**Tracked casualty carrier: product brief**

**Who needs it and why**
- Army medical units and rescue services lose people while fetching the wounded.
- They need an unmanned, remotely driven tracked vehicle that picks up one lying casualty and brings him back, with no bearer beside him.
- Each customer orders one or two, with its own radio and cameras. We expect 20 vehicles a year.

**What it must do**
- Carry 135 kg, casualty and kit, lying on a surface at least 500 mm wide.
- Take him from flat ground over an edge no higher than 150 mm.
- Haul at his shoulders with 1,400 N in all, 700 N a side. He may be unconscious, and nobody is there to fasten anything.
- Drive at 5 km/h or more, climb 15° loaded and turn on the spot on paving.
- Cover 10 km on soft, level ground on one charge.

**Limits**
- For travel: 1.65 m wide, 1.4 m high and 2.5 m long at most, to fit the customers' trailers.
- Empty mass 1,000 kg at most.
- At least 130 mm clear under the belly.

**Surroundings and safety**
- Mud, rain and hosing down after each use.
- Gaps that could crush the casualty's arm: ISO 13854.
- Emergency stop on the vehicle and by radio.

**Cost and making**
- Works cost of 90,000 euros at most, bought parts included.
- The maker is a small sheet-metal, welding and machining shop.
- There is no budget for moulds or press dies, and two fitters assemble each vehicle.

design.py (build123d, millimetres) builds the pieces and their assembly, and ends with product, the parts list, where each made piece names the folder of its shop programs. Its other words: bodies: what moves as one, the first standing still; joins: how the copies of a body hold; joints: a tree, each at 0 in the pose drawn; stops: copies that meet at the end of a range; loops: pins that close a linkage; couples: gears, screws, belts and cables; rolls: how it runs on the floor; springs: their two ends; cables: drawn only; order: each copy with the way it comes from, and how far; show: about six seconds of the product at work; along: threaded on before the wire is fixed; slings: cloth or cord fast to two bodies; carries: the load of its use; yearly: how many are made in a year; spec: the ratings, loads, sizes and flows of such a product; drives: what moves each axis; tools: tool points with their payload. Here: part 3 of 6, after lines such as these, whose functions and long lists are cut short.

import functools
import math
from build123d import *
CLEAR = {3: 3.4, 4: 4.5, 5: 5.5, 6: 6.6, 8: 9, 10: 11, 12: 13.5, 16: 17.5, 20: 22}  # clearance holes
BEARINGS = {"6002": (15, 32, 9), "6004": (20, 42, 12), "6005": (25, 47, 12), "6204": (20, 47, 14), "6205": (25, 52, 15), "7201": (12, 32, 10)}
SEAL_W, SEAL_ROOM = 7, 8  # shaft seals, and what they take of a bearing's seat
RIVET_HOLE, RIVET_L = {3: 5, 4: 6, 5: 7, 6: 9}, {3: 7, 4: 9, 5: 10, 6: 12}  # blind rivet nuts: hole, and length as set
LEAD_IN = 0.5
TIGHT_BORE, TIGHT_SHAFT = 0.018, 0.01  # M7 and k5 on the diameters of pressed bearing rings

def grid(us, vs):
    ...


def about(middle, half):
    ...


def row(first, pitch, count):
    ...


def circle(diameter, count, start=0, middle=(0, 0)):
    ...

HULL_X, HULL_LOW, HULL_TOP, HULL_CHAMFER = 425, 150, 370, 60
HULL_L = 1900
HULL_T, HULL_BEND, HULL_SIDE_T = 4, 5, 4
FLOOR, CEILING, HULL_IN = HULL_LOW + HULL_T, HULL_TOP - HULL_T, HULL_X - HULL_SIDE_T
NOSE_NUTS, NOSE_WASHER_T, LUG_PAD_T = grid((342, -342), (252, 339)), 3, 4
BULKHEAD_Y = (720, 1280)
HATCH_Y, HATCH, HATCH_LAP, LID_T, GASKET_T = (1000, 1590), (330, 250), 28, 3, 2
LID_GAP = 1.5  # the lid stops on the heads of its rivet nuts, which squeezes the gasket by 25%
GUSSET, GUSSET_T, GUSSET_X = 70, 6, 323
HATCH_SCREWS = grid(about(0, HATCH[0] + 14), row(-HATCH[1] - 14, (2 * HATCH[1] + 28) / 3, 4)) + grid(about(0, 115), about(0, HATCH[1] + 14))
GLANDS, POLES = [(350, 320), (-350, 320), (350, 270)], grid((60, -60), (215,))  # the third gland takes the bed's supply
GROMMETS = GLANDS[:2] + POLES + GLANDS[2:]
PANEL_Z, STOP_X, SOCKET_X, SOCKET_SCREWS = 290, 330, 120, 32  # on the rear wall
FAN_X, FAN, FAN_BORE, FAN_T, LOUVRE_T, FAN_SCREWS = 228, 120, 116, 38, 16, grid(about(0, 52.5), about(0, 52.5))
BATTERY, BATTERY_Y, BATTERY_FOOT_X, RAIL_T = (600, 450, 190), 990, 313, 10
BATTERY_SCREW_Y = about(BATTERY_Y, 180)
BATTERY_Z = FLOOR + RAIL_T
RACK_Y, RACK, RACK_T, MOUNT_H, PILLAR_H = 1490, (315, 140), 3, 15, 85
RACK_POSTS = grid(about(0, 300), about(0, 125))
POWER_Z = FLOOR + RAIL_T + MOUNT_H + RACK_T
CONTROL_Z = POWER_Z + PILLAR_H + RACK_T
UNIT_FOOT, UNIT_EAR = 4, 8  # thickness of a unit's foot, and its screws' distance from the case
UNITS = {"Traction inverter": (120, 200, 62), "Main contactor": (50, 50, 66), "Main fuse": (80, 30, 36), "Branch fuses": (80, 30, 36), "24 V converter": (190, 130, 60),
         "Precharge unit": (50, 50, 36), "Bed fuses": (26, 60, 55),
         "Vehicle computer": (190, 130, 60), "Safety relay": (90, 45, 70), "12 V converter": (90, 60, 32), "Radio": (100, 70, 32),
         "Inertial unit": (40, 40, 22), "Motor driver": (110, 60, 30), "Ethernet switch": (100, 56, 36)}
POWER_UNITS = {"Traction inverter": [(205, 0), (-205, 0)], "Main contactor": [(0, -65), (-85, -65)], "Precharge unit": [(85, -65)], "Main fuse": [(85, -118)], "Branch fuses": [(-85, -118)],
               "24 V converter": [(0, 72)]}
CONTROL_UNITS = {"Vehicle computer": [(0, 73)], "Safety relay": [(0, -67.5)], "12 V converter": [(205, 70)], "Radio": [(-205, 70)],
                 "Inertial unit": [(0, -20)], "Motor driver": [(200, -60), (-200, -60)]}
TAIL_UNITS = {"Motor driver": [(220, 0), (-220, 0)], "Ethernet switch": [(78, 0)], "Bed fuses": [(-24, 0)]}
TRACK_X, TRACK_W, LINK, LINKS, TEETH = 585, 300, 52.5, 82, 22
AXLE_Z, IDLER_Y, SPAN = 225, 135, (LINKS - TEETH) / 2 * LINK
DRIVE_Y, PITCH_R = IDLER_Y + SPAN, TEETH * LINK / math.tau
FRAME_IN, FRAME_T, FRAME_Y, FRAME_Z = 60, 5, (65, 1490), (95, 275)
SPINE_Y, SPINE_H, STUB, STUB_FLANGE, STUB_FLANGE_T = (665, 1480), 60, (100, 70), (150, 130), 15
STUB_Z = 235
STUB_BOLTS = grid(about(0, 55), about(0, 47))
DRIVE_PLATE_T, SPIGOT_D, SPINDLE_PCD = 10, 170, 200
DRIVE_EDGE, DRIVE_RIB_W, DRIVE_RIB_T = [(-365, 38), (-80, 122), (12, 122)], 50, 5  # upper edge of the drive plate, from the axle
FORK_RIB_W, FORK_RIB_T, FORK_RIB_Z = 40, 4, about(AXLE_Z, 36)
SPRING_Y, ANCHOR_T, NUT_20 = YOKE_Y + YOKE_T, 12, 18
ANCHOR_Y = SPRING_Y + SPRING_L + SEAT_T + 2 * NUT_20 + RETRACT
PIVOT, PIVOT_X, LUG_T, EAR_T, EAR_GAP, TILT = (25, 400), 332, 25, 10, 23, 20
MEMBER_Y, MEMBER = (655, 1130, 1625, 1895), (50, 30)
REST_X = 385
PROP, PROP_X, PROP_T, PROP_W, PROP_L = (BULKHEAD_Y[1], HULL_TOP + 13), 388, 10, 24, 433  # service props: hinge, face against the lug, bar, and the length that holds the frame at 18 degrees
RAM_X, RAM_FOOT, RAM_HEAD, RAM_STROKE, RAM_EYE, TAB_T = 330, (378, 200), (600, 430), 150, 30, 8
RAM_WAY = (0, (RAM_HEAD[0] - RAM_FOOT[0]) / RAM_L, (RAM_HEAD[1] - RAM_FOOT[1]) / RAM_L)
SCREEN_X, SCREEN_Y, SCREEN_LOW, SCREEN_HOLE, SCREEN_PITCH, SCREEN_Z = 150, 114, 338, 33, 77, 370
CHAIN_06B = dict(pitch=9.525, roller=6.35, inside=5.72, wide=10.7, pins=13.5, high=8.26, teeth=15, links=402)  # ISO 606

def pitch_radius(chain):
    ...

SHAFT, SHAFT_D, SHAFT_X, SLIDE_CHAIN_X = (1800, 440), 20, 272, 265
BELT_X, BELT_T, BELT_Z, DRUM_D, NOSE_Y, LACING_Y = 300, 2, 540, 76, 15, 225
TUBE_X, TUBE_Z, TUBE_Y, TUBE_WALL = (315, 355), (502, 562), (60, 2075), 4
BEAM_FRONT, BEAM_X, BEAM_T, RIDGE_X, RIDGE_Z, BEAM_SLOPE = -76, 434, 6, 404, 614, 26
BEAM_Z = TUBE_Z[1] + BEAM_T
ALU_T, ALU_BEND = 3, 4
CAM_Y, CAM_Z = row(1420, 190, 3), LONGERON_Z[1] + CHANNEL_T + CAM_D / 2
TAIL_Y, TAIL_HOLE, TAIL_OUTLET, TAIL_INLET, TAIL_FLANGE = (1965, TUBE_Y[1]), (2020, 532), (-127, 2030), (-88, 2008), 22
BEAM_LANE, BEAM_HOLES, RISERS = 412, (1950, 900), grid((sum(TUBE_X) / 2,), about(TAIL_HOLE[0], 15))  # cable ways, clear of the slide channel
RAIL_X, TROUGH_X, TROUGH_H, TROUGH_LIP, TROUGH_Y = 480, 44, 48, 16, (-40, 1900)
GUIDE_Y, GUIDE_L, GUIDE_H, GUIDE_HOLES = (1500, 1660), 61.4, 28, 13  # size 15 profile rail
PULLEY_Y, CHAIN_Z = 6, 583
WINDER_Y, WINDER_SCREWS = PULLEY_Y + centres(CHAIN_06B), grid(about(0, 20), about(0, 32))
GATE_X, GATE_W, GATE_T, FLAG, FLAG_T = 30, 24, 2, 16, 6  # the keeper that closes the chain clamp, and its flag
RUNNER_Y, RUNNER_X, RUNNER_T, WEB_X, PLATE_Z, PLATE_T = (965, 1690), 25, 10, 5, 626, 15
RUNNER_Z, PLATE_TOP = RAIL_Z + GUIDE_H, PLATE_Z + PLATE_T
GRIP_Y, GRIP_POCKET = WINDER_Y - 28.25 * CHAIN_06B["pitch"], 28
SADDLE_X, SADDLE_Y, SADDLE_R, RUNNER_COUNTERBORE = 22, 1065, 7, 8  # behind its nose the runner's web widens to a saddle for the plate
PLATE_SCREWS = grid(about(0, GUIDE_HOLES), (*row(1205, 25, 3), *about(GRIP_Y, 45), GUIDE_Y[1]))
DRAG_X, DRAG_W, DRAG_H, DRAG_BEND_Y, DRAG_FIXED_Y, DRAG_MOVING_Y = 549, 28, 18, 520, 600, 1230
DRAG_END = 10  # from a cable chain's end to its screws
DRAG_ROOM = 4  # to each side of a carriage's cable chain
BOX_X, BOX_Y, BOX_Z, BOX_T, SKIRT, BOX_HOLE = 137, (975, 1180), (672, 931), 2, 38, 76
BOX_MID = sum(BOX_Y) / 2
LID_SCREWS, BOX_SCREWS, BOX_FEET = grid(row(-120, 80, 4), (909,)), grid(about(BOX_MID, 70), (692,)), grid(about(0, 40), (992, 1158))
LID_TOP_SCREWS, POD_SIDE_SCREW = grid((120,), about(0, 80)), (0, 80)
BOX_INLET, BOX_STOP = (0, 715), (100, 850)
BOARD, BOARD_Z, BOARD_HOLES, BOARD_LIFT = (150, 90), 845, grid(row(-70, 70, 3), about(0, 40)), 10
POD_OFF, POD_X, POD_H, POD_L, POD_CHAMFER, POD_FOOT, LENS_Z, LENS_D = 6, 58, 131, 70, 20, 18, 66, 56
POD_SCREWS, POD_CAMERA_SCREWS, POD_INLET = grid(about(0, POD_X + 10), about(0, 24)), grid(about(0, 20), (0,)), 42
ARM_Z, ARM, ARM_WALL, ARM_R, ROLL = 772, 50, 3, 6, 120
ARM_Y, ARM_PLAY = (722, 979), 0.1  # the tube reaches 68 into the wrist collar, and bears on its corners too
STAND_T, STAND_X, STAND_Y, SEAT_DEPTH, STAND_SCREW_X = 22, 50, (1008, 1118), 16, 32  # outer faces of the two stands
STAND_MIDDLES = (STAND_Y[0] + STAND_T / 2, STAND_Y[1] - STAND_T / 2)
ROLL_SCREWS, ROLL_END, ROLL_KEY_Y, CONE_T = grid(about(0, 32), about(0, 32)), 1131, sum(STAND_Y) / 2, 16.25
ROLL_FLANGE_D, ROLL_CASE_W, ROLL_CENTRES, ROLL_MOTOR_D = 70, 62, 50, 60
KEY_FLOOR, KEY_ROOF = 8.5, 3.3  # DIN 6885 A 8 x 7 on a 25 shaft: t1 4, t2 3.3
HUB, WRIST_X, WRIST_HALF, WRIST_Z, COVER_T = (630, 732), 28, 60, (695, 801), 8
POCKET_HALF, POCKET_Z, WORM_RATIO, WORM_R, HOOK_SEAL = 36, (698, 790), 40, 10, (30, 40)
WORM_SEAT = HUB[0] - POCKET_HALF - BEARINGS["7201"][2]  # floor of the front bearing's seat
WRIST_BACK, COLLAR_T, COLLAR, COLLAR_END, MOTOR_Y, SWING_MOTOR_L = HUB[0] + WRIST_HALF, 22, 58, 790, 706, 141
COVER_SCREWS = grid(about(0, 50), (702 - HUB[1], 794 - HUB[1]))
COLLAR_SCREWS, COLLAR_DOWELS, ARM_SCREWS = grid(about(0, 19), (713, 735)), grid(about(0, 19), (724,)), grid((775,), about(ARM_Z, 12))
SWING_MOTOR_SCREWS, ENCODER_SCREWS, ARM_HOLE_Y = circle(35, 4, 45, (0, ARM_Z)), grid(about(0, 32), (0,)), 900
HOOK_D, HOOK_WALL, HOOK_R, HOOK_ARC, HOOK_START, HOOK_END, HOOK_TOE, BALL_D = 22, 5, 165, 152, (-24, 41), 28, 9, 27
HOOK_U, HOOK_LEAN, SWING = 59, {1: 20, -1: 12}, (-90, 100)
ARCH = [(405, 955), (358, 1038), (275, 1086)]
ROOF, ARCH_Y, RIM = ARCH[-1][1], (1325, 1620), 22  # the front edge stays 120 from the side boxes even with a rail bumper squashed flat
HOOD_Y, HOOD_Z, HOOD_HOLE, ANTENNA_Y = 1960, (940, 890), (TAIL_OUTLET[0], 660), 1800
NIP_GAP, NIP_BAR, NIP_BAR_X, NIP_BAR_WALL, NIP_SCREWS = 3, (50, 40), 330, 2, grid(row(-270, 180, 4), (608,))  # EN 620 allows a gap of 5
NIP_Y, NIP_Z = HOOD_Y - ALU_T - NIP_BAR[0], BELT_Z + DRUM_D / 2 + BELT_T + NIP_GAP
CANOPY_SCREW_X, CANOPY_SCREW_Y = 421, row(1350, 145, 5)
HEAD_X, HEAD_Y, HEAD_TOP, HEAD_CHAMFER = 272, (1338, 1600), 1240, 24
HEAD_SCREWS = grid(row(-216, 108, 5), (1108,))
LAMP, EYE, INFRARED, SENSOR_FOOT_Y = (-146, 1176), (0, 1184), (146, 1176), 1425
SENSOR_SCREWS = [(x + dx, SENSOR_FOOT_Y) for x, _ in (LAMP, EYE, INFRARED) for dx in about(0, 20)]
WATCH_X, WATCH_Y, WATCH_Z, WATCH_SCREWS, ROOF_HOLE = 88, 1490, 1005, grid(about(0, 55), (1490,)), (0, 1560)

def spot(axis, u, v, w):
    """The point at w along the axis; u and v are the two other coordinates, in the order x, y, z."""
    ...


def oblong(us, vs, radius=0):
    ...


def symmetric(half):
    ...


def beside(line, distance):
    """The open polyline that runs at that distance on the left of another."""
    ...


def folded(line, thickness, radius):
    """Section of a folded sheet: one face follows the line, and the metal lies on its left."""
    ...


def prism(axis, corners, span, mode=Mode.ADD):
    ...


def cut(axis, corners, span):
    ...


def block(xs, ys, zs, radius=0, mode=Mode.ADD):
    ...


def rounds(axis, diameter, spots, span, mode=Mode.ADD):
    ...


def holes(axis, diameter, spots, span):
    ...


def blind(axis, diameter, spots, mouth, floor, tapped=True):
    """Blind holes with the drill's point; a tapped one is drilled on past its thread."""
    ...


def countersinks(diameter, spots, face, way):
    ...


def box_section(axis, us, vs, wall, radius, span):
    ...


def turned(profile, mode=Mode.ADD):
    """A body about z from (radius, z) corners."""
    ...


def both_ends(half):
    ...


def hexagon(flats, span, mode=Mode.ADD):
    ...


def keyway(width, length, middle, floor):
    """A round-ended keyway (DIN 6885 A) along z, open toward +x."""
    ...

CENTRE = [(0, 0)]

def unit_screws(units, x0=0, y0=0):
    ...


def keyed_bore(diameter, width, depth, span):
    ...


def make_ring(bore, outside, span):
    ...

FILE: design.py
def make_runner():
    front, rear = about(GRIP_Y, GRIP_POCKET)
    block_screws = grid(about(0, GUIDE_HOLES), [y + dy for y in GUIDE_Y for dy in about(0, GUIDE_HOLES)])
    with BuildPart() as runner:
        prism("y", symmetric([(RUNNER_X, RUNNER_Z), (RUNNER_X, RUNNER_Z + RUNNER_T), (WEB_X, RUNNER_Z + RUNNER_T), (WEB_X, PLATE_Z)]), RUNNER_Y)
        prism("z", symmetric([(WEB_X, RUNNER_Y[0]), (WEB_X, SADDLE_Y, SADDLE_R), (SADDLE_X, SADDLE_Y), (SADDLE_X, front), (WEB_X, front, SADDLE_R), (WEB_X, rear, SADDLE_R),
                              (SADDLE_X, rear), (SADDLE_X, RUNNER_Y[1])]), (RUNNER_Z + RUNNER_T, PLATE_Z))  # saddle, with pockets for the chain clamp's screws and keeper
        holes("z", CLEAR[4], block_screws + grid(about(0, GUIDE_HOLES), row(GRIP_Y - 16, 16, 3)), (RUNNER_Z, RUNNER_Z + RUNNER_T))
        holes("z", RUNNER_COUNTERBORE, block_screws, (RUNNER_Z + RUNNER_T, PLATE_Z))
        blind("z", 6, PLATE_SCREWS, PLATE_Z, PLATE_Z - 13)
    return runner.part


def make_carriage_clamp():
    chain, level = CHAIN_06B, CHAIN_Z - RUNNER_Z
    strand, low = pitch_radius(chain), level - 2.5
    with BuildPart() as clamp:
        block((8.2, strand - chain["high"] / 2 - 0.1), about(0, 22), (low, 0))
        for y in row(-1.5 * chain["pitch"], chain["pitch"], 4):  # teeth that stand between the chain's rollers
            block((GUIDE_HOLES, GATE_X - GATE_T - 0.3), about(y, 1.5), about(level, 2.5))
        holes("z", 4, grid((GUIDE_HOLES,), row(-16, 16, 3)), (low, 0))
    return clamp.part


def make_carriage_keeper():  # keeps the chain on the clamp's teeth
    top = RUNNER_T + GATE_T
    with BuildPart() as keeper:
        prism("y", folded([(GATE_X, CHAIN_Z - RUNNER_Z - 8), (GATE_X, top), (WEB_X + 0.5, top)], GATE_T, GATE_T), about(0, GATE_W / 2))
        holes("z", CLEAR[4], [(GUIDE_HOLES, 0)], (RUNNER_T, top))
    return keeper.part


def make_home_flag():
    with BuildPart() as flag:
        block((0, FLAG_T), about(0, FLAG / 2), about(0, FLAG / 2))
    return flag.part


def stand_screws():
    return grid(about(0, STAND_SCREW_X), STAND_MIDDLES)


def stand_slots(play, span):
    for y in STAND_MIDDLES:
        block(about(0, STAND_X + play), about(y, STAND_T / 2 + play), span, max(play, 0), Mode.SUBTRACT)


def make_stand_gasket():  # closes the box's floor round the bearing stands; drawn free
    with BuildPart() as gasket:
        block(about(0, STAND_X + 12), (STAND_Y[0] - 10, STAND_Y[1] + 10), (0, GASKET_T), 5)
        stand_slots(-0.3, (0, GASKET_T))
    return gasket.part


def make_carriage_plate():
    (front, rear), outer, span = RUNNER_Y, DRAG_X - RAIL_X + 33, about(0, PLATE_T / 2)
    near, far = about(DRAG_X - RAIL_X, DRAG_W / 2 + DRAG_ROOM)  # the cable chain's bend rolls into this slot as the carriage runs out
    with BuildPart() as plate:
        prism("z", [(-65, front, 3), (near, front, 6), (near, DRAG_MOVING_Y, 6), (far, DRAG_MOVING_Y, 6), (far, front, 6),
                    (outer, front, 3), (outer, DRAG_MOVING_Y + 30, 10), (RUNNER_X, DRAG_MOVING_Y + 110, 20), (RUNNER_X, rear, 5),
                    (-RUNNER_X, rear, 5), (-RUNNER_X, DRAG_MOVING_Y + 40, 20), (-65, BOX_Y[1], 10)], span)
        holes("z", CLEAR[6], PLATE_SCREWS, span)
        for face, way in zip(span, (-1, 1)):  # flush heads clear the trough's lips; on the left the plate lies the other way up
            countersinks(8, stand_screws(), face, way)
        holes("z", 6, BOX_FEET, span)
        holes("z", 3, grid(about(DRAG_X - RAIL_X, 6), (DRAG_MOVING_Y + DRAG_END,)), span)
    return plate.part


def make_box_spacer():
    with BuildPart() as spacer:
        turned(oblong((CLEAR[6] / 2, 8), (0, BOX_Z[0] - PLATE_TOP)))
    return spacer.part


def make_box_back():
    (front, rear), low, t, inner = BOX_Y, BOX_Z[0], BOX_T, BOX_X - BOX_T
    top = BOX_Z[1] - 2 * t
    with BuildPart() as back:
        prism("x", folded([(front + 3 * t, low), (rear, low), (rear, top)], t, t), about(0, inner - 3 * t))
        prism("y", folded(symmetric([(-inner, low + 32), (-inner, low)]), t, t), (front + 3 * t, rear - 3 * t))
        block(about(0, inner - 0.3), (rear - t, rear), (low + 4 * t, top))
        stand_slots(2, (low, low + t))
        holes("z", CLEAR[6], BOX_FEET, (low, low + t))
        holes("x", RIVET_HOLE[4], BOX_SCREWS, about(0, inner))
        holes("y", RIVET_HOLE[3], LID_SCREWS, (rear - t, rear))
        holes("y", CLEAR[3], [(x, BOARD_Z + z) for x, z in BOARD_HOLES], (rear - t, rear))
        holes("y", 20, [BOX_INLET], (rear - t, rear))
        holes("y", 22.3, symmetric([BOX_STOP]), (rear - t, rear))  # the stop button takes the outer hole, a plug the inner
    return back.part


def make_box_front():
    front, rear = BOX_Y
    with BuildPart() as shell:
        prism("z", folded(symmetric([(-BOX_X, rear), (-BOX_X, front)]), BOX_T, BOX_T), (BOX_Z[0], BOX_Z[1] - 2 * BOX_T))
        holes("y", BOX_HOLE, [(0, ARM_Z)], (front, front + BOX_T))
        holes("y", RIVET_HOLE[3], LID_SCREWS, (front, front + BOX_T))
        holes("x", CLEAR[4], BOX_SCREWS, about(0, BOX_X))
    return shell.part


def make_box_lid():
    t, x, y = BOX_T, BOX_X + BOX_T, (BOX_Y[1] - BOX_Y[0]) / 2 + BOX_T
    with BuildPart() as lid:
        prism("x", folded(symmetric([(y, -SKIRT), (y, 0)]), t, t), about(0, x - 3 * t))
        prism("y", folded(symmetric([(x, -SKIRT), (x, 0)]), t, t), about(0, y - 3 * t))
        for way in (1, -1):  # the skirts reach on to close the corners
            block(about(0, x), (way * (y - t), way * y), (-SKIRT, -3 * t))
            block((way * (x - t), way * x), about(0, y - t - 0.8), (-SKIRT, -3 * t))
        holes("y", CLEAR[3], [(u, z - BOX_Z[1]) for u, z in LID_SCREWS], about(0, y))
        holes("z", RIVET_HOLE[4], [(POD_OFF + u, v) for u, v in POD_SCREWS] + LID_TOP_SCREWS, (-t, 0))
        holes("z", CLEAR[4], [(POD_OFF + u, v) for u, v in POD_CAMERA_SCREWS], (-t, 0))
        holes("z", 20, [(POD_OFF - POD_INLET, 0)], (-t, 0))
    return lid.part


def pod_line():
    return symmetric([(POD_X, 0), (POD_X, POD_H - POD_CHAMFER), (POD_X - POD_CHAMFER, POD_H)])


def make_pod_shell():
    line = symmetric([(POD_X + POD_FOOT, BOX_T), (POD_X, BOX_T), *pod_line()[1:3]])
    with BuildPart() as shell:
        prism("y", folded(line, BOX_T, BOX_T), about(0, POD_L / 2))
        holes("z", CLEAR[4], POD_SCREWS, (0, BOX_T))
        holes("x", RIVET_HOLE[4], [POD_SIDE_SCREW], (-POD_X, 0))
    return shell.part


def pod_end(window):
    inside = beside(pod_line(), BOX_T)
    with BuildPart() as end:
        prism("y", [inside[0], *((*p, BOX_T) for p in inside[1:-1]), inside[-1]], about(0, BOX_T / 2))
        if window:
            holes("y", window, [(0, LENS_Z)], about(0, BOX_T))
    return end.part


def make_pod_front():
    return pod_end(LENS_D)


def make_pod_back():
    return pod_end(0)


def make_pod_camera():
    front = BOX_T + 0.5 - POD_L / 2
    with BuildPart() as camera:
        block(about(0, 28), about(0, 20), (0, LENS_Z - 20), 4)
        rounds("y", LENS_D + 6, [(0, LENS_Z)], (front, 28))
        holes("y", 30, [(0, LENS_Z)], (front, front + 6))
        holes("z", 4, POD_CAMERA_SCREWS, (0, 10))
    return camera.part


def make_lens(diameter):
    with BuildPart() as lens:
        turned([(0, 0), (diameter / 2, 0), (diameter / 2, 2), (diameter / 4, 5, diameter / 2), (0, 5)])
    return lens.part


def make_bearing_stand():
    low, r = PLATE_TOP - ARM_Z, BEARINGS["6205"][1] / 2 - TIGHT_BORE
    with BuildPart() as stand:
        prism("z", [(-STAND_X, low), (STAND_X, low), (STAND_X, 43, 12), (-STAND_X, 43, 12)], (-STAND_T, 0))
        turned([(0, 0), (r + LEAD_IN, 0), (r, -LEAD_IN), (r, -SEAT_DEPTH), (22, -SEAT_DEPTH), (22, -STAND_T), (0, -STAND_T)], Mode.SUBTRACT)  # P7 for a 30205 cup
        holes("z", CLEAR[6], ROLL_SCREWS, (-STAND_T, 0))
        block(about(0, 22), (BOX_Z[0] + 12 - ARM_Z, -50), (-STAND_T, 0), 10, Mode.SUBTRACT)
        blind("y", 8, grid(about(0, STAND_SCREW_X), (-STAND_T / 2,)), low, low + 18)
    return stand.part


def make_taper_cup():
    with BuildPart() as cup:
        turned([(19.5, 0), (26, 0), (26, 13), (22.7, 13)])
    return cup.part


def make_taper_cone():
    with BuildPart() as cone:
        turned([(12.5, CONE_T - 15), (19.75, CONE_T - 15), (22.65, 13), (19, 13), (19, CONE_T), (12.5, CONE_T)])
    return cone.part


def make_roll_shaft():  # along z
    end, shoulder, pilot, r = ARM_Y[1], STAND_Y[0] + SEAT_DEPTH - CONE_T, ARM / 2 - ARM_WALL - 0.1, ROLL_FLANGE_D / 2
    with BuildPart() as shaft:
        turned([(7, end - 10), (pilot - 1, end - 10), (pilot, end - 9), (pilot, end), (r, end), (r, end + 7), (r - 1, end + 8), (17, end + 8, 2), (17, shoulder),
                (12.5, shoulder), (12.5, ROLL_END - 1.2), (11.3, ROLL_END), (7, ROLL_END)])
        keyway(8, 32, ROLL_KEY_Y, KEY_FLOOR)
    return shaft.part


def make_shaft_nut():
    with BuildPart() as nut:
        turned([(12.5, 0), (16, 0), (19, 2), (19, 9), (12.5, 9)])
        with PolarLocations(19, 4):
            Box(4, 5, 20, mode=Mode.SUBTRACT)
    return nut.part


def make_roll_gearmotor_case():
    span = about(0, ROLL_CASE_W / 2)
    with BuildPart() as case:
        prism("y", oblong(about(0, STAND_X), about(0, STAND_X), 12), span)
        rounds("z", 44, [(ROLL_CENTRES, 0)], (-45, 30))  # worm
        rounds("z", ROLL_MOTOR_D, [(ROLL_CENTRES, 0)], (30, 145))  # motor with its planetary stage
        holes("y", 40.1, CENTRE, span)
        for face in span:
            holes("y", 6, ROLL_SCREWS, (face, face - math.copysign(12, face)))
    return case.part


def make_roll_gearmotor_output():
    half = (STAND_Y[1] - STAND_Y[0]) / 2 - SEAT_DEPTH + CONE_T - 15.5  # short of the cones, so that the nut sets their play
    with BuildPart() as shaft:  # it lies between the two taper roller bearings
        turned(both_ends([(0, half), (17.5, half), (17.5, 30), (20, 30)]))
        keyed_bore(25, 8, KEY_ROOF, about(0, half))
    return shaft.part


def make_arm_tube():
    with BuildPart() as tube:
        box_section("y", about(0, ARM / 2), about(ARM_Z, ARM / 2), ARM_WALL, ARM_R, ARM_Y)
        holes("x", 5, ARM_SCREWS, about(0, ARM / 2))  # these screws work in shear; the motor leaves no room for nuts
        holes("z", 14, [(0, ARM_HOLE_Y)], (ARM_Z - ARM / 2, ARM_Z))
    return tube.part


def make_wrist_housing():
    y, bearing = HUB[0], BEARINGS["7201"]
    with BuildPart() as housing:
        prism("x", [(y - WRIST_HALF, WRIST_Z[0], 4), (WRIST_BACK, WRIST_Z[0]), (WRIST_BACK, WRIST_Z[1]), (y - WRIST_HALF, WRIST_Z[1], 4)], about(0, WRIST_X))
        cut("x", oblong(about(y, POCKET_HALF), POCKET_Z, 9), about(0, WRIST_X))
        holes("y", bearing[1] - TIGHT_BORE, [(0, ARM_Z)], (WORM_SEAT, WRIST_BACK))  # both seats of the worm, bored in line
        chamfer(housing.edges().filter_by(GeomType.CIRCLE).group_by(Axis.Y)[-1], LEAD_IN)
        holes("y", 25, [(0, ARM_Z)], (WORM_SEAT - 2, WORM_SEAT))
        blind("y", 8, COLLAR_SCREWS, WRIST_BACK, WRIST_BACK - 15)
        blind("y", 5, COLLAR_DOWELS, WRIST_BACK, WRIST_BACK - 10, tapped=False)
        for side in (1, -1):
            blind("x", 5, [(y + u, HUB[1] + v) for u, v in COVER_SCREWS], side * WRIST_X, side * (WRIST_X - 10))
    return housing.part


def make_wrist_cover():
    (low, top), seat, width = (z - HUB[1] for z in WRIST_Z), BEARINGS["6005"][1] - TIGHT_BORE, BEARINGS["6005"][2]
    with BuildPart() as cover:
        block(about(0, WRIST_HALF), (low, top), (0, COVER_T), 4)
        block(about(0, POCKET_HALF - 0.05), (POCKET_Z[0] - HUB[1] + 0.05, POCKET_Z[1] - HUB[1] - 0.05), (-3, 0), 9.5)  # pilot
        rounds("z", 57, CENTRE, (-width, 0))
        turned([(0, -width), (seat / 2 + LEAD_IN, -width), (seat / 2, LEAD_IN - width), (seat / 2, 0), (HOOK_SEAL[1] / 2, 0), (HOOK_SEAL[1] / 2, COVER_T), (0, COVER_T)], Mode.SUBTRACT)
        holes("z", CLEAR[5], COVER_SCREWS, (0, COVER_T))
        blind("z", 3, ENCODER_SCREWS, COVER_T, COVER_T - 6)  # blind, so that the worm case stays tight
    return cover.part


def make_wrist_collar():
    axis, half = [(0, ARM_Z)], COLLAR / 2
    with BuildPart() as collar:
        prism("y", oblong(about(0, WRIST_X + COVER_T), WRIST_Z, 4), (WRIST_BACK, WRIST_BACK + COLLAR_T))
        prism("y", oblong(about(0, half), about(ARM_Z, half), 6), (WRIST_BACK + COLLAR_T, COLLAR_END))
        cut("y", oblong(about(0, ARM / 2 + ARM_PLAY), about(ARM_Z, ARM / 2 + ARM_PLAY), ARM_R + ARM_PLAY), (ARM_Y[0], COLLAR_END))
        holes("y", 43, axis, (MOTOR_Y, ARM_Y[0]))
        holes("y", 25, axis, (WRIST_BACK, MOTOR_Y))  # H7 for the gearmotor's pilot
        holes("y", CLEAR[4], SWING_MOTOR_SCREWS, (WRIST_BACK, MOTOR_Y))
        holes("y", 7.5, SWING_MOTOR_SCREWS, (WRIST_BACK, WRIST_BACK + 6))
        holes("y", CLEAR[8], COLLAR_SCREWS, (WRIST_BACK, WRIST_BACK + COLLAR_T))
        holes("y", 5, COLLAR_DOWELS, (WRIST_BACK, WRIST_BACK + COLLAR_T))
        holes("x", CLEAR[5], ARM_SCREWS, about(0, half))
    return collar.part


def make_swing_gearmotor_case():
    with BuildPart() as case:
        turned([(4.05, -2), (12.5, -2), (12.5, 0), (21, 0), (21, 70), (20, 70), (20, SWING_MOTOR_L, 2), (0, SWING_MOTOR_L), (0, 20), (4.05, 20)])
        holes("z", 4, [(x, z - ARM_Z) for x, z in SWING_MOTOR_SCREWS], (0, 8))
    return case.part


def make_swing_gearmotor_shaft():
    with BuildPart() as shaft:
        rounds("z", 8, CENTRE, (-20, 19.8))
        block((3, 4), about(0, 4), (-20, -4), mode=Mode.SUBTRACT)
    return shaft.part


def make_worm():  # along z from the gearmotor's face, with a shoulder against each bearing
    bore, _, width = BEARINGS["7201"]
    r, rear, end = (bore + TIGHT_SHAFT) / 2, WRIST_BACK - width - MOTOR_Y, WORM_SEAT - MOTOR_Y
    with BuildPart() as worm:
        turned([(0, -6), (r, -6), (r, rear), (8.5, rear), (WORM_R, rear - 4), (WORM_R, end + width + 4), (8.5, end + width), (r, end + width), (r, end + LEAD_IN), (r - LEAD_IN, end), (0, end)])
        holes("z", 8, CENTRE, (-21, -6))
        block((3, 4), about(0, 3), (-21, -6))
    return worm.part


def make_worm_wheel():
    half, r = WRIST_X - BEARINGS["6005"][2], ARM_Z - HUB[1] - WORM_R - 0.5
    with BuildPart() as wheel:
        turned(both_ends([(0, half), (15.5, half), (15.5, half - 1), (22, half - 1), (22, 10), (r, 10)]))
        keyed_bore(25, 8, KEY_ROOF, about(0, half))
    return wheel.part


def make_hook_shaft():
    end, hub, r, land = 0.5 - WRIST_X, about(HOOK_U, 16), BEARINGS["6005"][0] / 2, HOOK_SEAL[0] / 2
    with BuildPart() as shaft:
        turned([(0, end), (r - LEAD_IN, end), (r, end + LEAD_IN), (r, WRIST_X), (land - LEAD_IN, WRIST_X), (land, WRIST_X + 1), (land, hub[0], 1),
                (21, hub[0]), (22, hub[0] + 1), (22, hub[1] - 1), (21, hub[1]), (0, hub[1])])
        blind("z", 8, CENTRE, end, end + 15)
        keyway(8, 32, 0, KEY_FLOOR)
        holes("x", HOOK_D + 0.1, [(0, HOOK_U)], about(0, 22))
    return shaft.part


def hook_tip():
    """The end of the hook's tube in the hook's frame, z along the tube."""
    return Pos(HOOK_R, 0, HOOK_START[1]) * Rot(0, HOOK_ARC, 0) * Pos(-HOOK_R, 0, HOOK_END)


def make_hook():
    with BuildPart() as hook:
        with BuildLine(Plane.XZ) as path:
            foot = Line((0, HOOK_START[0]), (0, HOOK_START[1]))
            bow = JernArc(foot @ 1, foot % 1, HOOK_R, -HOOK_ARC)
            Line(bow @ 1, bow @ 1 + (bow % 1) * HOOK_END)
        with BuildSketch(Plane.XY.offset(HOOK_START[0])):
            Circle(HOOK_D / 2)
            Circle(HOOK_D / 2 - HOOK_WALL, mode=Mode.SUBTRACT)
        sweep(path=path.wire())
    return hook.part


def make_hook_ball():
    plug, rise = HOOK_D / 2 - HOOK_WALL - 0.1, math.sqrt(BALL_D ** 2 - HOOK_D ** 2) / 2
    with BuildPart() as ball:
        with Locations((0, 0, rise)):
            Sphere(BALL_D / 2)
        split(bisect_by=Plane.XY)
        turned([(0, -14), (plug - LEAD_IN, -14), (plug, LEAD_IN - 14), (plug, 0), (0, 0)])
    return ball.part


def make_hook_encoder():
    with BuildPart() as encoder:
        block(about(0, 37), about(0, 9), (0, 3), 8)
        turned([(0, 0), (24, 0), (24, 18, 3), (0, 18)])
        holes("z", 34, CENTRE, (0, 4))
        holes("z", CLEAR[3], ENCODER_SCREWS, (0, 3))
    return encoder.part


# ---------------------------------------------------------------- canopy
def arch(low):
    return symmetric([(ARCH[0][0], low), *ARCH])


def make_canopy():
    foot, roof = RIDGE_Z + ALU_T, (ROOF - ALU_T, ROOF)
    with BuildPart() as canopy:
        prism("y", folded(symmetric([(BEAM_X - 2, foot), (ARCH[0][0], foot), *ARCH]), ALU_T, ALU_BEND), (ARCH_Y[0], HOOD_Y))
        cut("x", [(ARCH_Y[1], HOOD_Z[0]), (HOOD_Y, HOOD_Z[1]), (HOOD_Y, ROOF), (ARCH_Y[1], ROOF)], about(0, BEAM_X))
        holes("z", CLEAR[5], grid(about(0, CANOPY_SCREW_X), CANOPY_SCREW_Y), (RIDGE_Z, foot))
        holes("z", CLEAR[5], SENSOR_SCREWS + WATCH_SCREWS, roof)
        holes("z", 30, [ROOF_HOLE], roof)
    return canopy.part


def make_canopy_rim():
    line, r = arch(RIDGE_Z + 10), ALU_T + ALU_BEND
    with BuildPart() as rim:
        prism("y", [line[0], *((*p, r) for p in line[1:-1]), line[-1], *reversed(beside(line, RIM))], (ARCH_Y[0] - ALU_T, ARCH_Y[0]))
    return rim.part


def on_hood(y):
    """The place on the hood's roof at y, z square to the roof."""
    slope = (HOOD_Z[1] - HOOD_Z[0]) / (HOOD_Y - ARCH_Y[1])
    return Pos(0, y, HOOD_Z[0] + slope * (y - ARCH_Y[1])) * Rot(math.degrees(math.atan(slope)), 0, 0)


def make_hood():
    inside, low = beside(arch(RIDGE_Z + 6), ALU_T), BELT_Z + 52
    with BuildPart() as hood:
        prism("x", folded([(HOOD_Y, low), (HOOD_Y, HOOD_Z[1]), (ARCH_Y[1], HOOD_Z[0]), (ARCH_Y[1], ROOF)], ALU_T, ALU_BEND), about(0, BEAM_X))
        prism("y", [(TUBE_X[0] + 25, low), inside[0], *((*p, ALU_BEND) for p in inside[1:-1]), inside[-1], (-TUBE_X[0] - 25, low)], (ARCH_Y[0], HOOD_Y), Mode.INTERSECT)
        holes("y", 30, [HOOD_HOLE], (HOOD_Y - ALU_T, HOOD_Y))
        for x, z in NIP_SCREWS:  # slots set the nip bar's gap
            cut("y", oblong(about(x, CLEAR[5] / 2), about(z, 6), CLEAR[5] / 2), (HOOD_Y - ALU_T, HOOD_Y))
        with Locations(on_hood(ANTENNA_Y)):
            Cylinder(12.7, 4 * ALU_T, mode=Mode.SUBTRACT)
    return hood.part


def make_nip_bar():  # stands square on the belt's flat run, ahead of the drum's nip
    with BuildPart() as bar:
        box_section("x", (NIP_Y, NIP_Y + NIP_BAR[0]), (NIP_Z, NIP_Z + NIP_BAR[1]), NIP_BAR_WALL, 0, about(0, NIP_BAR_X))
        holes("y", RIVET_HOLE[5], NIP_SCREWS, (NIP_Y + NIP_BAR[0] / 2, HOOD_Y))
    return bar.part


def make_safety_edge():  # cushions the head, and stops belt and carriages at a touch
    with BuildPart() as edge:
        prism("x", [(0, 0), (0, NIP_BAR[1]), (-25, NIP_BAR[1], 12), (-25, 0, 1)], about(0, NIP_BAR_X))
    return edge.part


def make_antenna():
    with BuildPart() as antenna:
        turned([(0, -10), (12.5, -10), (12.5, 0), (55, 0), (55, 8), (42, 45, 12), (0, 45)])
    return antenna.part


def head_line():
    return symmetric([(-HEAD_X, HEAD_Y[1]), (-HEAD_X, HEAD_Y[0] + HEAD_CHAMFER), (HEAD_CHAMFER - HEAD_X, HEAD_Y[0])])


def make_sensor_box_wall():
    face = (HEAD_Y[0], HEAD_Y[0] + BOX_T)
    with BuildPart() as wall:
        prism("z", folded(head_line(), BOX_T, BOX_T), (ROOF + BOX_T, HEAD_TOP - BOX_T))
        cut("y", oblong(about(LAMP[0], 45), about(LAMP[1] + 6, 37), 10), face)
        cut("y", oblong(about(EYE[0], 38), about(EYE[1], 38), 10), face)
        holes("y", 84, [INFRARED], face)
        holes("y", CLEAR[5], HEAD_SCREWS, face)
    return wall.part


def make_sensor_box_top():
    with BuildPart() as top:
        prism("z", [(*p, 2 * BOX_T) for p in head_line()], (HEAD_TOP - BOX_T, HEAD_TOP))
    return top.part


def make_sensor_box_back():
    span = (HEAD_Y[1] - BOX_T, HEAD_Y[1])
    with BuildPart() as back:
        prism("y", oblong(about(0, HEAD_X - BOX_T), (ROOF + BOX_T, HEAD_TOP - BOX_T)), span)
        holes("y", CLEAR[5], HEAD_SCREWS, span)
    return back.part


def make_sensor_tray():
    front, rear, floor = HEAD_Y[0] + BOX_T, HEAD_Y[1] - BOX_T, (ROOF, ROOF + BOX_T)
    with BuildPart() as tray:
        prism("x", folded([(front, ROOF + 36), (front, ROOF), (rear, ROOF), (rear, ROOF + 36)], BOX_T, BOX_T), about(0, HEAD_X - HEAD_CHAMFER - 4))
        holes("y", RIVET_HOLE[5], HEAD_SCREWS, (front, rear))
        holes("z", CLEAR[5], SENSOR_SCREWS + WATCH_SCREWS, floor)
        holes("z", 40, [ROOF_HOLE], floor)
    return tray.part


def sensor_foot(z):
    """The stand of a lamp or camera whose face is at y = 0 and whose axis is z above the ground."""
    low, y = ROOF + BOX_T - z, SENSOR_FOOT_Y - HEAD_Y[0] - BOX_T - 0.5
    block(about(0, 30), (30, y + 10), (low, low + 3), 4)
    block(about(0, 12), (30, 50), (low, 0))
    holes("z", CLEAR[5], grid(about(0, 20), (y,)), (low, low + 3))


def make_work_lamp():
    with BuildPart() as lamp:
        prism("y", oblong(about(0, 49), about(6, 41), 8), (0, 55))
        cut("y", oblong(about(0, 34), about(0, 23), 2), (0, 8))
        sensor_foot(LAMP[1])
    return lamp.part

def make_work_lamp_reflector():
    with BuildPart() as reflector:
        prism("y", oblong(about(0, 34), about(0, 23), 2), (0, 8))
        with Locations(*(Plane((x, 0, z), z_dir=(0, 1, 0)) for x, z in grid(row(-24, 16, 4), about(0, 14)))):
            Cone(7, 2, 6, align=(Align.CENTER, Align.CENTER, Align.MIN), mode=Mode.SUBTRACT)
        cut("y", oblong(about(0, 28), about(0, 4), 3), (0, 4))
    return reflector.part


def make_main_camera():
    with BuildPart() as camera:
        prism("y", oblong(about(0, 42), about(0, 42), 8), (0, 65))
        holes("y", 20, [(0, -22)], (0, 6))
        holes("y", 10, [(-22, 4)], (0, 6))
        sensor_foot(EYE[1])
    return camera.part


def make_infrared_lamp():
    with BuildPart() as lamp:
        rounds("y", 90, CENTRE, (0, 60))
        holes("y", 66, CENTRE, (0, 8))
        sensor_foot(INFRARED[1])
    return lamp.part


def make_infrared_lamp_face():
    with BuildPart() as face:
        rounds("y", 66, CENTRE, (0, 8))
        holes("y", 56, CENTRE, (0, 3))
        prism("y", oblong((-40, -29), about(0, 9), 2), (-0.4, 0))  # light sensor
        holes("y", 5, circle(46, 18) + circle(32, 12) + circle(18, 6) + CENTRE, (3, 7))
    return face.part


def make_camera_bracket():
    top = ROOF - ALU_T
    with BuildPart() as bracket:
        prism("y", folded(symmetric([(WATCH_X, WATCH_Z - 25), (WATCH_X, top)]), 3, 3), about(WATCH_Y, 25))
        holes("z", RIVET_HOLE[5], WATCH_SCREWS, (top - 3, top))
        holes("x", CLEAR[5], grid((WATCH_Y,), about(WATCH_Z, 12)), about(0, WATCH_X))
    return bracket.part


def make_casualty_camera():
    half = WATCH_X - 3
    with BuildPart() as camera:
        prism("x", oblong(about(0, 30), (-18, 24), 5), about(0, half))
        prism("x", oblong(about(0, 26), (-48, -18), 5), about(0, 55))
        rounds("x", 12, [(-22, 28)], about(0, 66))
        for side in (1, -1):
            cut("y", oblong(about(side * 34, 11), about(-33, 8), 2), (-26, -23))
            holes("x", 5, grid((0,), about(0, 12)), (side * half, side * (half - 10)))
    return camera.part


def make_camera_window():
    with BuildPart() as window:
        prism("y", oblong(about(0, 11), about(0, 8), 2), (0, 3))
    return window.part


# ---------------------------------------------------------------- standard parts
HEADS = {"ISO4762": {3: (5.5, 3), 4: (7, 4), 5: (8.5, 5), 6: (10, 6), 8: (13, 8), 10: (16, 10), 12: (18, 12)},
         "ISO7380": {3: (5.7, 1.65), 4: (7.6, 2.2), 5: (9.5, 2.75), 6: (10.5, 3.3), 8: (14, 4.4), 10: (17.5, 5.5)},
         "ISO4017": {8: (13, 5.3), 10: (16, 6.4), 12: (18, 7.5), 16: (24, 10)},
         "ISO7040": {5: (8, 6.2), 8: (13, 9.2), 10: (16, 11.4), 12: (18, 14.4)}, "ISO4032": {20: (30, NUT_20)}}


@functools.cache
def make_fastener(name):
    kind, size = name.split()
    d, length = (*map(int, size.lstrip("M").split("x")), 0)[:2]
    wide, high = HEADS.get(kind, {}).get(d, (0, 0))
    tip = [(0, -length), (0.4 * d, -length), (d / 2, 0.1 * d - length)]
    with BuildPart() as part:
        if kind == "ISO2338":
            turned([(0, 0), (d / 2 - 0.3, 0), (d / 2, 0.8), (d / 2, length - 0.8), (d / 2 - 0.3, length), (0, length)])
        elif kind == "ISO10642":
            turned(tip + [(d / 2, -0.62 * d), (1.12 * d, 0), (0, 0)])
        elif length:
            turned(tip + [(d / 2, 0), (0, 0)])
        if kind == "ISO4762":
            turned([(0, 0), (wide / 2, 0), (wide / 2, 0.9 * high), (0.45 * wide, high), (0, high)])
        elif kind == "ISO7380":
            turned([(0, 0), (wide / 2, 0), (wide / 2, 0.2 * high), (0.42 * wide, 0.65 * high), (0.28 * wide, high), (0, high)])
        elif kind == "ISO7040":
            hexagon(wide, (0, 0.75 * high))
            rounds("z", 0.92 * wide, CENTRE, (0, high))
        elif wide:
            hexagon(wide, (0, high))
            turned([(wide / 2, high), (wide, high), (wide, high - 0.29 * wide)], Mode.SUBTRACT)
        if not length:
            holes("z", d, CENTRE, (0, high))
        elif kind in ("ISO4762", "ISO7380", "ISO10642", "ISO4026"):
            hexagon(d * (0.8 if kind == "ISO4762" else 0.5 if kind == "ISO4026" else 0.6), (high - 0.35 * d, high), Mode.SUBTRACT)
    return part.part


def make_bearing_ring(number, inner):
    bore, outside, width = BEARINGS[number]
    race = bore + 0.32 * (outside - bore)
    return make_ring(bore, race, (0, width)) if inner else make_ring(race + 0.1, outside, (0, width))


def make_shaft_seal(shaft, seat):  # drawn free
    return make_ring(shaft - 0.6, seat + 0.3, (0, SEAL_W))


# ---------------------------------------------------------------- places
X, Y, Z = Vector(1, 0, 0), Vector(0, 1, 0), Vector(0, 0, 1)
SIDES = {1: "right", -1: "left"}


def at(point, z=Z, x=None):
    return Location(Plane(point, x or (Y if abs(z.X) > 0.9 else X), z))


def along(axis, spots, w, way=1):
    """Places at w on that axis whose z points along it (or against it)."""
    return [at(spot(axis, u, v, w), spot(axis, 0, 0, way)) for u, v in spots]


def pair(places, flip="x"):
    """The places on the right, then their images on the left; flip is the axis that the piece is symmetric across."""
    places = [places] if isinstance(places, Location) else list(places)
    image = lambda v, turned=False: Vector(v.X, -v.Y, -v.Z) if turned else Vector(-v.X, v.Y, v.Z)
    return places + [Location(Plane(image(p.origin), image(p.x_dir, flip == "x"), image(p.z_dir, flip == "z"))) for p in map(Plane, places)]


def on(base, places):
    return [base * p for p in places]


def ends(y, z, half, way=1):
    """Two places on an axle along x, half to each side, with z outward (or inward)."""
    return [at((half, y, z), way * X), at((-half, y, z), -way * X)]


def bearing_pair(number, y, z, half):
    return ends(y, z, half - BEARINGS[number][2])


TRACK, RAIL, HERE = Pos(TRACK_X, 0, 0), Pos(RAIL_X, 0, 0), [Pos()]
DRIVE = at((TRACK_X, DRIVE_Y, AXLE_Z), X, Y)
RAM = at((RAM_X, *RAM_FOOT), Vector(RAM_WAY), Vector(0, RAM_WAY[2], -RAM_WAY[1]))
LID = Pos(RAIL_X, BOX_MID, BOX_Z[1])
POD = LID * Pos(POD_OFF, 0, 0)
REAR_WALL = lambda x: at((x, HULL_L, PANEL_Z), Y)
SWING_MOTOR = at((RAIL_X, MOTOR_Y, ARM_Z), Y, X)
SENSOR = lambda place: Pos(place[0], HEAD_Y[0] + BOX_T + 0.5, place[1])
WATCH = Pos(0, WATCH_Y, WATCH_Z)
WINDER = Pos(RAIL_X, WINDER_Y, CHAIN_Z) * Rot(0, 0, 90)
SLIDE_WHEEL = at((SLIDE_CHAIN_X, *SHAFT), -X, Y)
BOARD_PLACE = at((RAIL_X, BOX_Y[1] - BOX_T - BOARD_LIFT, BOARD_Z), -Y)
HOOK_SHAFTS = [at((s * RAIL_X, *HUB), -s * X, Vector(0, -math.sin(math.radians(lean)), math.cos(math.radians(lean)))) for s, lean in HOOK_LEAN.items()]
HOOKS = [Pos(s * (RAIL_X - HOOK_U), *HUB) * Rot(lean, 0, 0) * Rot(0, 0, -90 - s * HOOK_TOE) for s, lean in HOOK_LEAN.items()]
COVERS = [at((RAIL_X - WRIST_X, *HUB), -X, -Y), at((RAIL_X + WRIST_X, *HUB), X, Y)]
CAMS = [(y, CAM_Z) for y in CAM_Y]
STUB_FACE = HULL_X + STUB_FLANGE_T
IDLER = (IDLER_Y, AXLE_Z)
BOX_BUTTON = at((RAIL_X + BOX_STOP[0], BOX_Y[1], BOX_STOP[1]), Y)
TAIL_TOP = BEAM_Z + LID_GAP + ALU_T


def units(name):
    shelves = ((POWER_UNITS, RACK_Y, POWER_Z), (CONTROL_UNITS, RACK_Y, CONTROL_Z), (TAIL_UNITS, TAIL_HOLE[0], TUBE_Z[0] + ALU_T))
    return [Pos(x, y0 + y, z) for shelf, y0, z in shelves for x, y in shelf.get(name, ())]


# Where each copy stands. Of a pair, those on the right come first.
PLACES = {
    "Hull tub": HERE, "Hull side": pair(Pos(HULL_X - HULL_SIDE_T / 2, 0, 0)), "Hull deck": HERE, "Notch ledge": HERE,
    "Front bulkhead": [Pos(0, BULKHEAD_Y[0], 0)], "Rear bulkhead": [Pos(0, BULKHEAD_Y[1], 0)],
    "Pivot lug": pair(Pos(PIVOT_X, 0, 0)), "Actuator rib": pair(Pos(RAM_X, 0, 0)), "Lug pad": pair(Pos(PIVOT_X, 0, 0)),
    "Nose washer": along("y", NOSE_NUTS, 0, -1), "Nose nut": along("y", NOSE_NUTS, -NOSE_WASHER_T, -1),
    "Battery rail": pair(Pos(BATTERY_FOOT_X, BATTERY_Y, FLOOR)), "Rack rail": pair(Pos(RACK_POSTS[-1][0], RACK_Y, FLOOR)),
    "Prop lug": pair(Pos(PROP_X - PROP_T / 2, 0, 0)), "Service prop": pair(Pos(PROP_X + PROP_T / 2, 0, 0)),
    "Prop bolt": pair(at((PROP_X - PROP_T, *PROP), -X)), "Prop nut": pair(at((PROP_X + PROP_T, *PROP), X)),
    "Gusset": [at((s * GUSSET_X, HULL_T, CEILING), X, Y) for s in (1, -1)] + [at((s * HULL_IN, MEMBER_Y[2] - 13, CEILING), s * Y, -s * X) for s in (1, -1)],
    "Battery": [Pos(0, BATTERY_Y, BATTERY_Z)], "Battery screw": along("z", grid(about(0, BATTERY_FOOT_X), BATTERY_SCREW_Y), BATTERY_Z + 5),
    "Hatch gasket": [Pos(0, y, HULL_TOP) for y in HATCH_Y], "Hatch lid": [Pos(0, y, HULL_TOP + LID_GAP) for y in HATCH_Y],
    "Hatch screw": along("z", [(x, y + dy) for y in HATCH_Y for x, dy in HATCH_SCREWS], HULL_TOP + LID_GAP + LID_T),
    "Rubber rest": pair(Pos(REST_X, MEMBER_Y[2], HULL_TOP)), "Rest nut": pair(at((REST_X, MEMBER_Y[2], CEILING), -Z)),
    "Fan": [at((FAN_X, HULL_L - HULL_T, PANEL_Z), -Y), at((-FAN_X, HULL_L - HULL_T - FAN_T, PANEL_Z), Y)], "Filter louvre": pair(Pos(FAN_X, HULL_L, PANEL_Z)),
    "Fan screw": pair(along("y", [(FAN_X + dx, PANEL_Z + dz) for dx, dz in FAN_SCREWS], HULL_L + LOUVRE_T)),
    "Cable gland": along("y", GLANDS[:2], BULKHEAD_Y[0] - LID_T / 2, -1) + along("z", [TAIL_OUTLET], TUBE_Z[0] + ALU_T),
    "Power gland": along("y", GLANDS[2:], BULKHEAD_Y[0] - LID_T / 2, -1) + along("z", [TAIL_INLET], TUBE_Z[0] + ALU_T), "Lid gland": along("z", [TAIL_OUTLET], TAIL_TOP),
    "Gland nut": along("y", GLANDS, BULKHEAD_Y[0] + LID_T / 2) + along("z", [TAIL_OUTLET, TAIL_INLET], TUBE_Z[0], -1) + along("z", [TAIL_OUTLET], TAIL_TOP - ALU_T, -1)
    + [on_hood(ANTENNA_Y) * at((0, 0, -ALU_T), -Z)],
    "Grommet": along("y", GROMMETS, BULKHEAD_Y[1]) + along("y", [HOOD_HOLE], HOOD_Y - ALU_T / 2) + along("z", [ROOF_HOLE], ROOF - ALU_T / 2),
    "Screen grommet": along("y", [(SCREEN_PITCH, SCREEN_Z)], SCREEN_Y - 1.5), "Tube grommet": pair(along("x", [TAIL_HOLE], TUBE_X[0] + TUBE_WALL / 2, -1)),
    "Riser grommet": pair(along("z", RISERS, TUBE_Z[1] - TUBE_WALL / 2)), "Beam grommet": pair(along("z", grid((BEAM_LANE,), BEAM_HOLES), BEAM_Z - BEAM_T / 2, -1)),
    "Box grommet": pair([*on(RAIL, along("y", [BOX_INLET], BOX_Y[1] - BOX_T / 2)), POD * Pos(-POD_INLET, 0, -BOX_T / 2)]),
    "Arm grommet": pair(at((RAIL_X, ARM_HOLE_Y, ARM_Z - (ARM - ARM_WALL) / 2), -Z)),
    "Rubber mount": along("z", [(x, RACK_Y + y) for x, y in RACK_POSTS], FLOOR + RAIL_T), "Rack pillar": along("z", [(x, RACK_Y + y) for x, y in RACK_POSTS], POWER_Z),
    "Rack screw": along("z", [(x, RACK_Y + y) for x, y in RACK_POSTS], CONTROL_Z),
    "Power plate": [Pos(0, RACK_Y, POWER_Z)], "Control plate": [Pos(0, RACK_Y, CONTROL_Z)], **{name: units(name) for name in UNITS},
    "Power unit screw": along("z", unit_screws(POWER_UNITS, 0, RACK_Y), POWER_Z + UNIT_FOOT),
    "Control unit screw": along("z", unit_screws(CONTROL_UNITS, 0, RACK_Y), CONTROL_Z + UNIT_FOOT),
    "Tail unit screw": along("z", unit_screws(TAIL_UNITS, 0, TAIL_HOLE[0]), TUBE_Z[0] + ALU_T + UNIT_FOOT),
    **{f"Stop button {part}": pair([REAR_WALL(STOP_X), BOX_BUTTON]) for part in ("body", "head", "contacts")},
    "Stop button nut": pair([REAR_WALL(STOP_X), BOX_BUTTON * Pos(0, 0, HULL_T - BOX_T)]), "Blanking plug": pair(BOX_BUTTON * Pos(-2 * BOX_STOP[0], 0, -BOX_T / 2)),
    "Isolator": [REAR_WALL(-SOCKET_X)], "Charging socket": [REAR_WALL(SOCKET_X)],
    "Socket screw": along("y", [(x + dx, PANEL_Z) for x in about(0, SOCKET_X) for dx in about(0, SOCKET_SCREWS)], HULL_L + 4),

    "Track": pair(TRACK), "Frame plate": pair(Pos(TRACK_X + s * (FRAME_IN + FRAME_T / 2), 0, 0) for s in (-1, 1)),
    "Frame spine": pair(Pos(TRACK_X, SPINE_Y[0], AXLE_Z)), "Frame cover": pair(TRACK), "Spring anchor": pair(Pos(TRACK_X, ANCHOR_Y, AXLE_Z)),
    "Frame stub": pair(Pos((STUB_FACE + TRACK_X - FRAME_IN - FRAME_T) / 2, y, STUB_Z) for y in BULKHEAD_Y),
    "Stub flange": pair(Pos(HULL_X + STUB_FLANGE_T / 2, y, STUB_Z) for y in BULKHEAD_Y),
    "Frame bolt": pair(along("x", [(y + dy, STUB_Z + dz) for y in BULKHEAD_Y for dy, dz in STUB_BOLTS], HULL_IN, -1)),
    "Drive plate": pair(Pos(TRACK_X - FRAME_IN - FRAME_T - DRIVE_PLATE_T / 2, DRIVE_Y, AXLE_Z)),
    "Drive rib": pair(Pos(TRACK_X - FRAME_IN - FRAME_T - DRIVE_PLATE_T - DRIVE_RIB_W / 2, DRIVE_Y, AXLE_Z) * Rot(0, turn, 0) for turn in (0, 180)),
    "Fork rib": pair((at((TRACK_X + s * (FRAME_IN + FRAME_T), 0, z), s * Z, s * X) for s, z in grid((-1, 1), FORK_RIB_Z)), "z"),
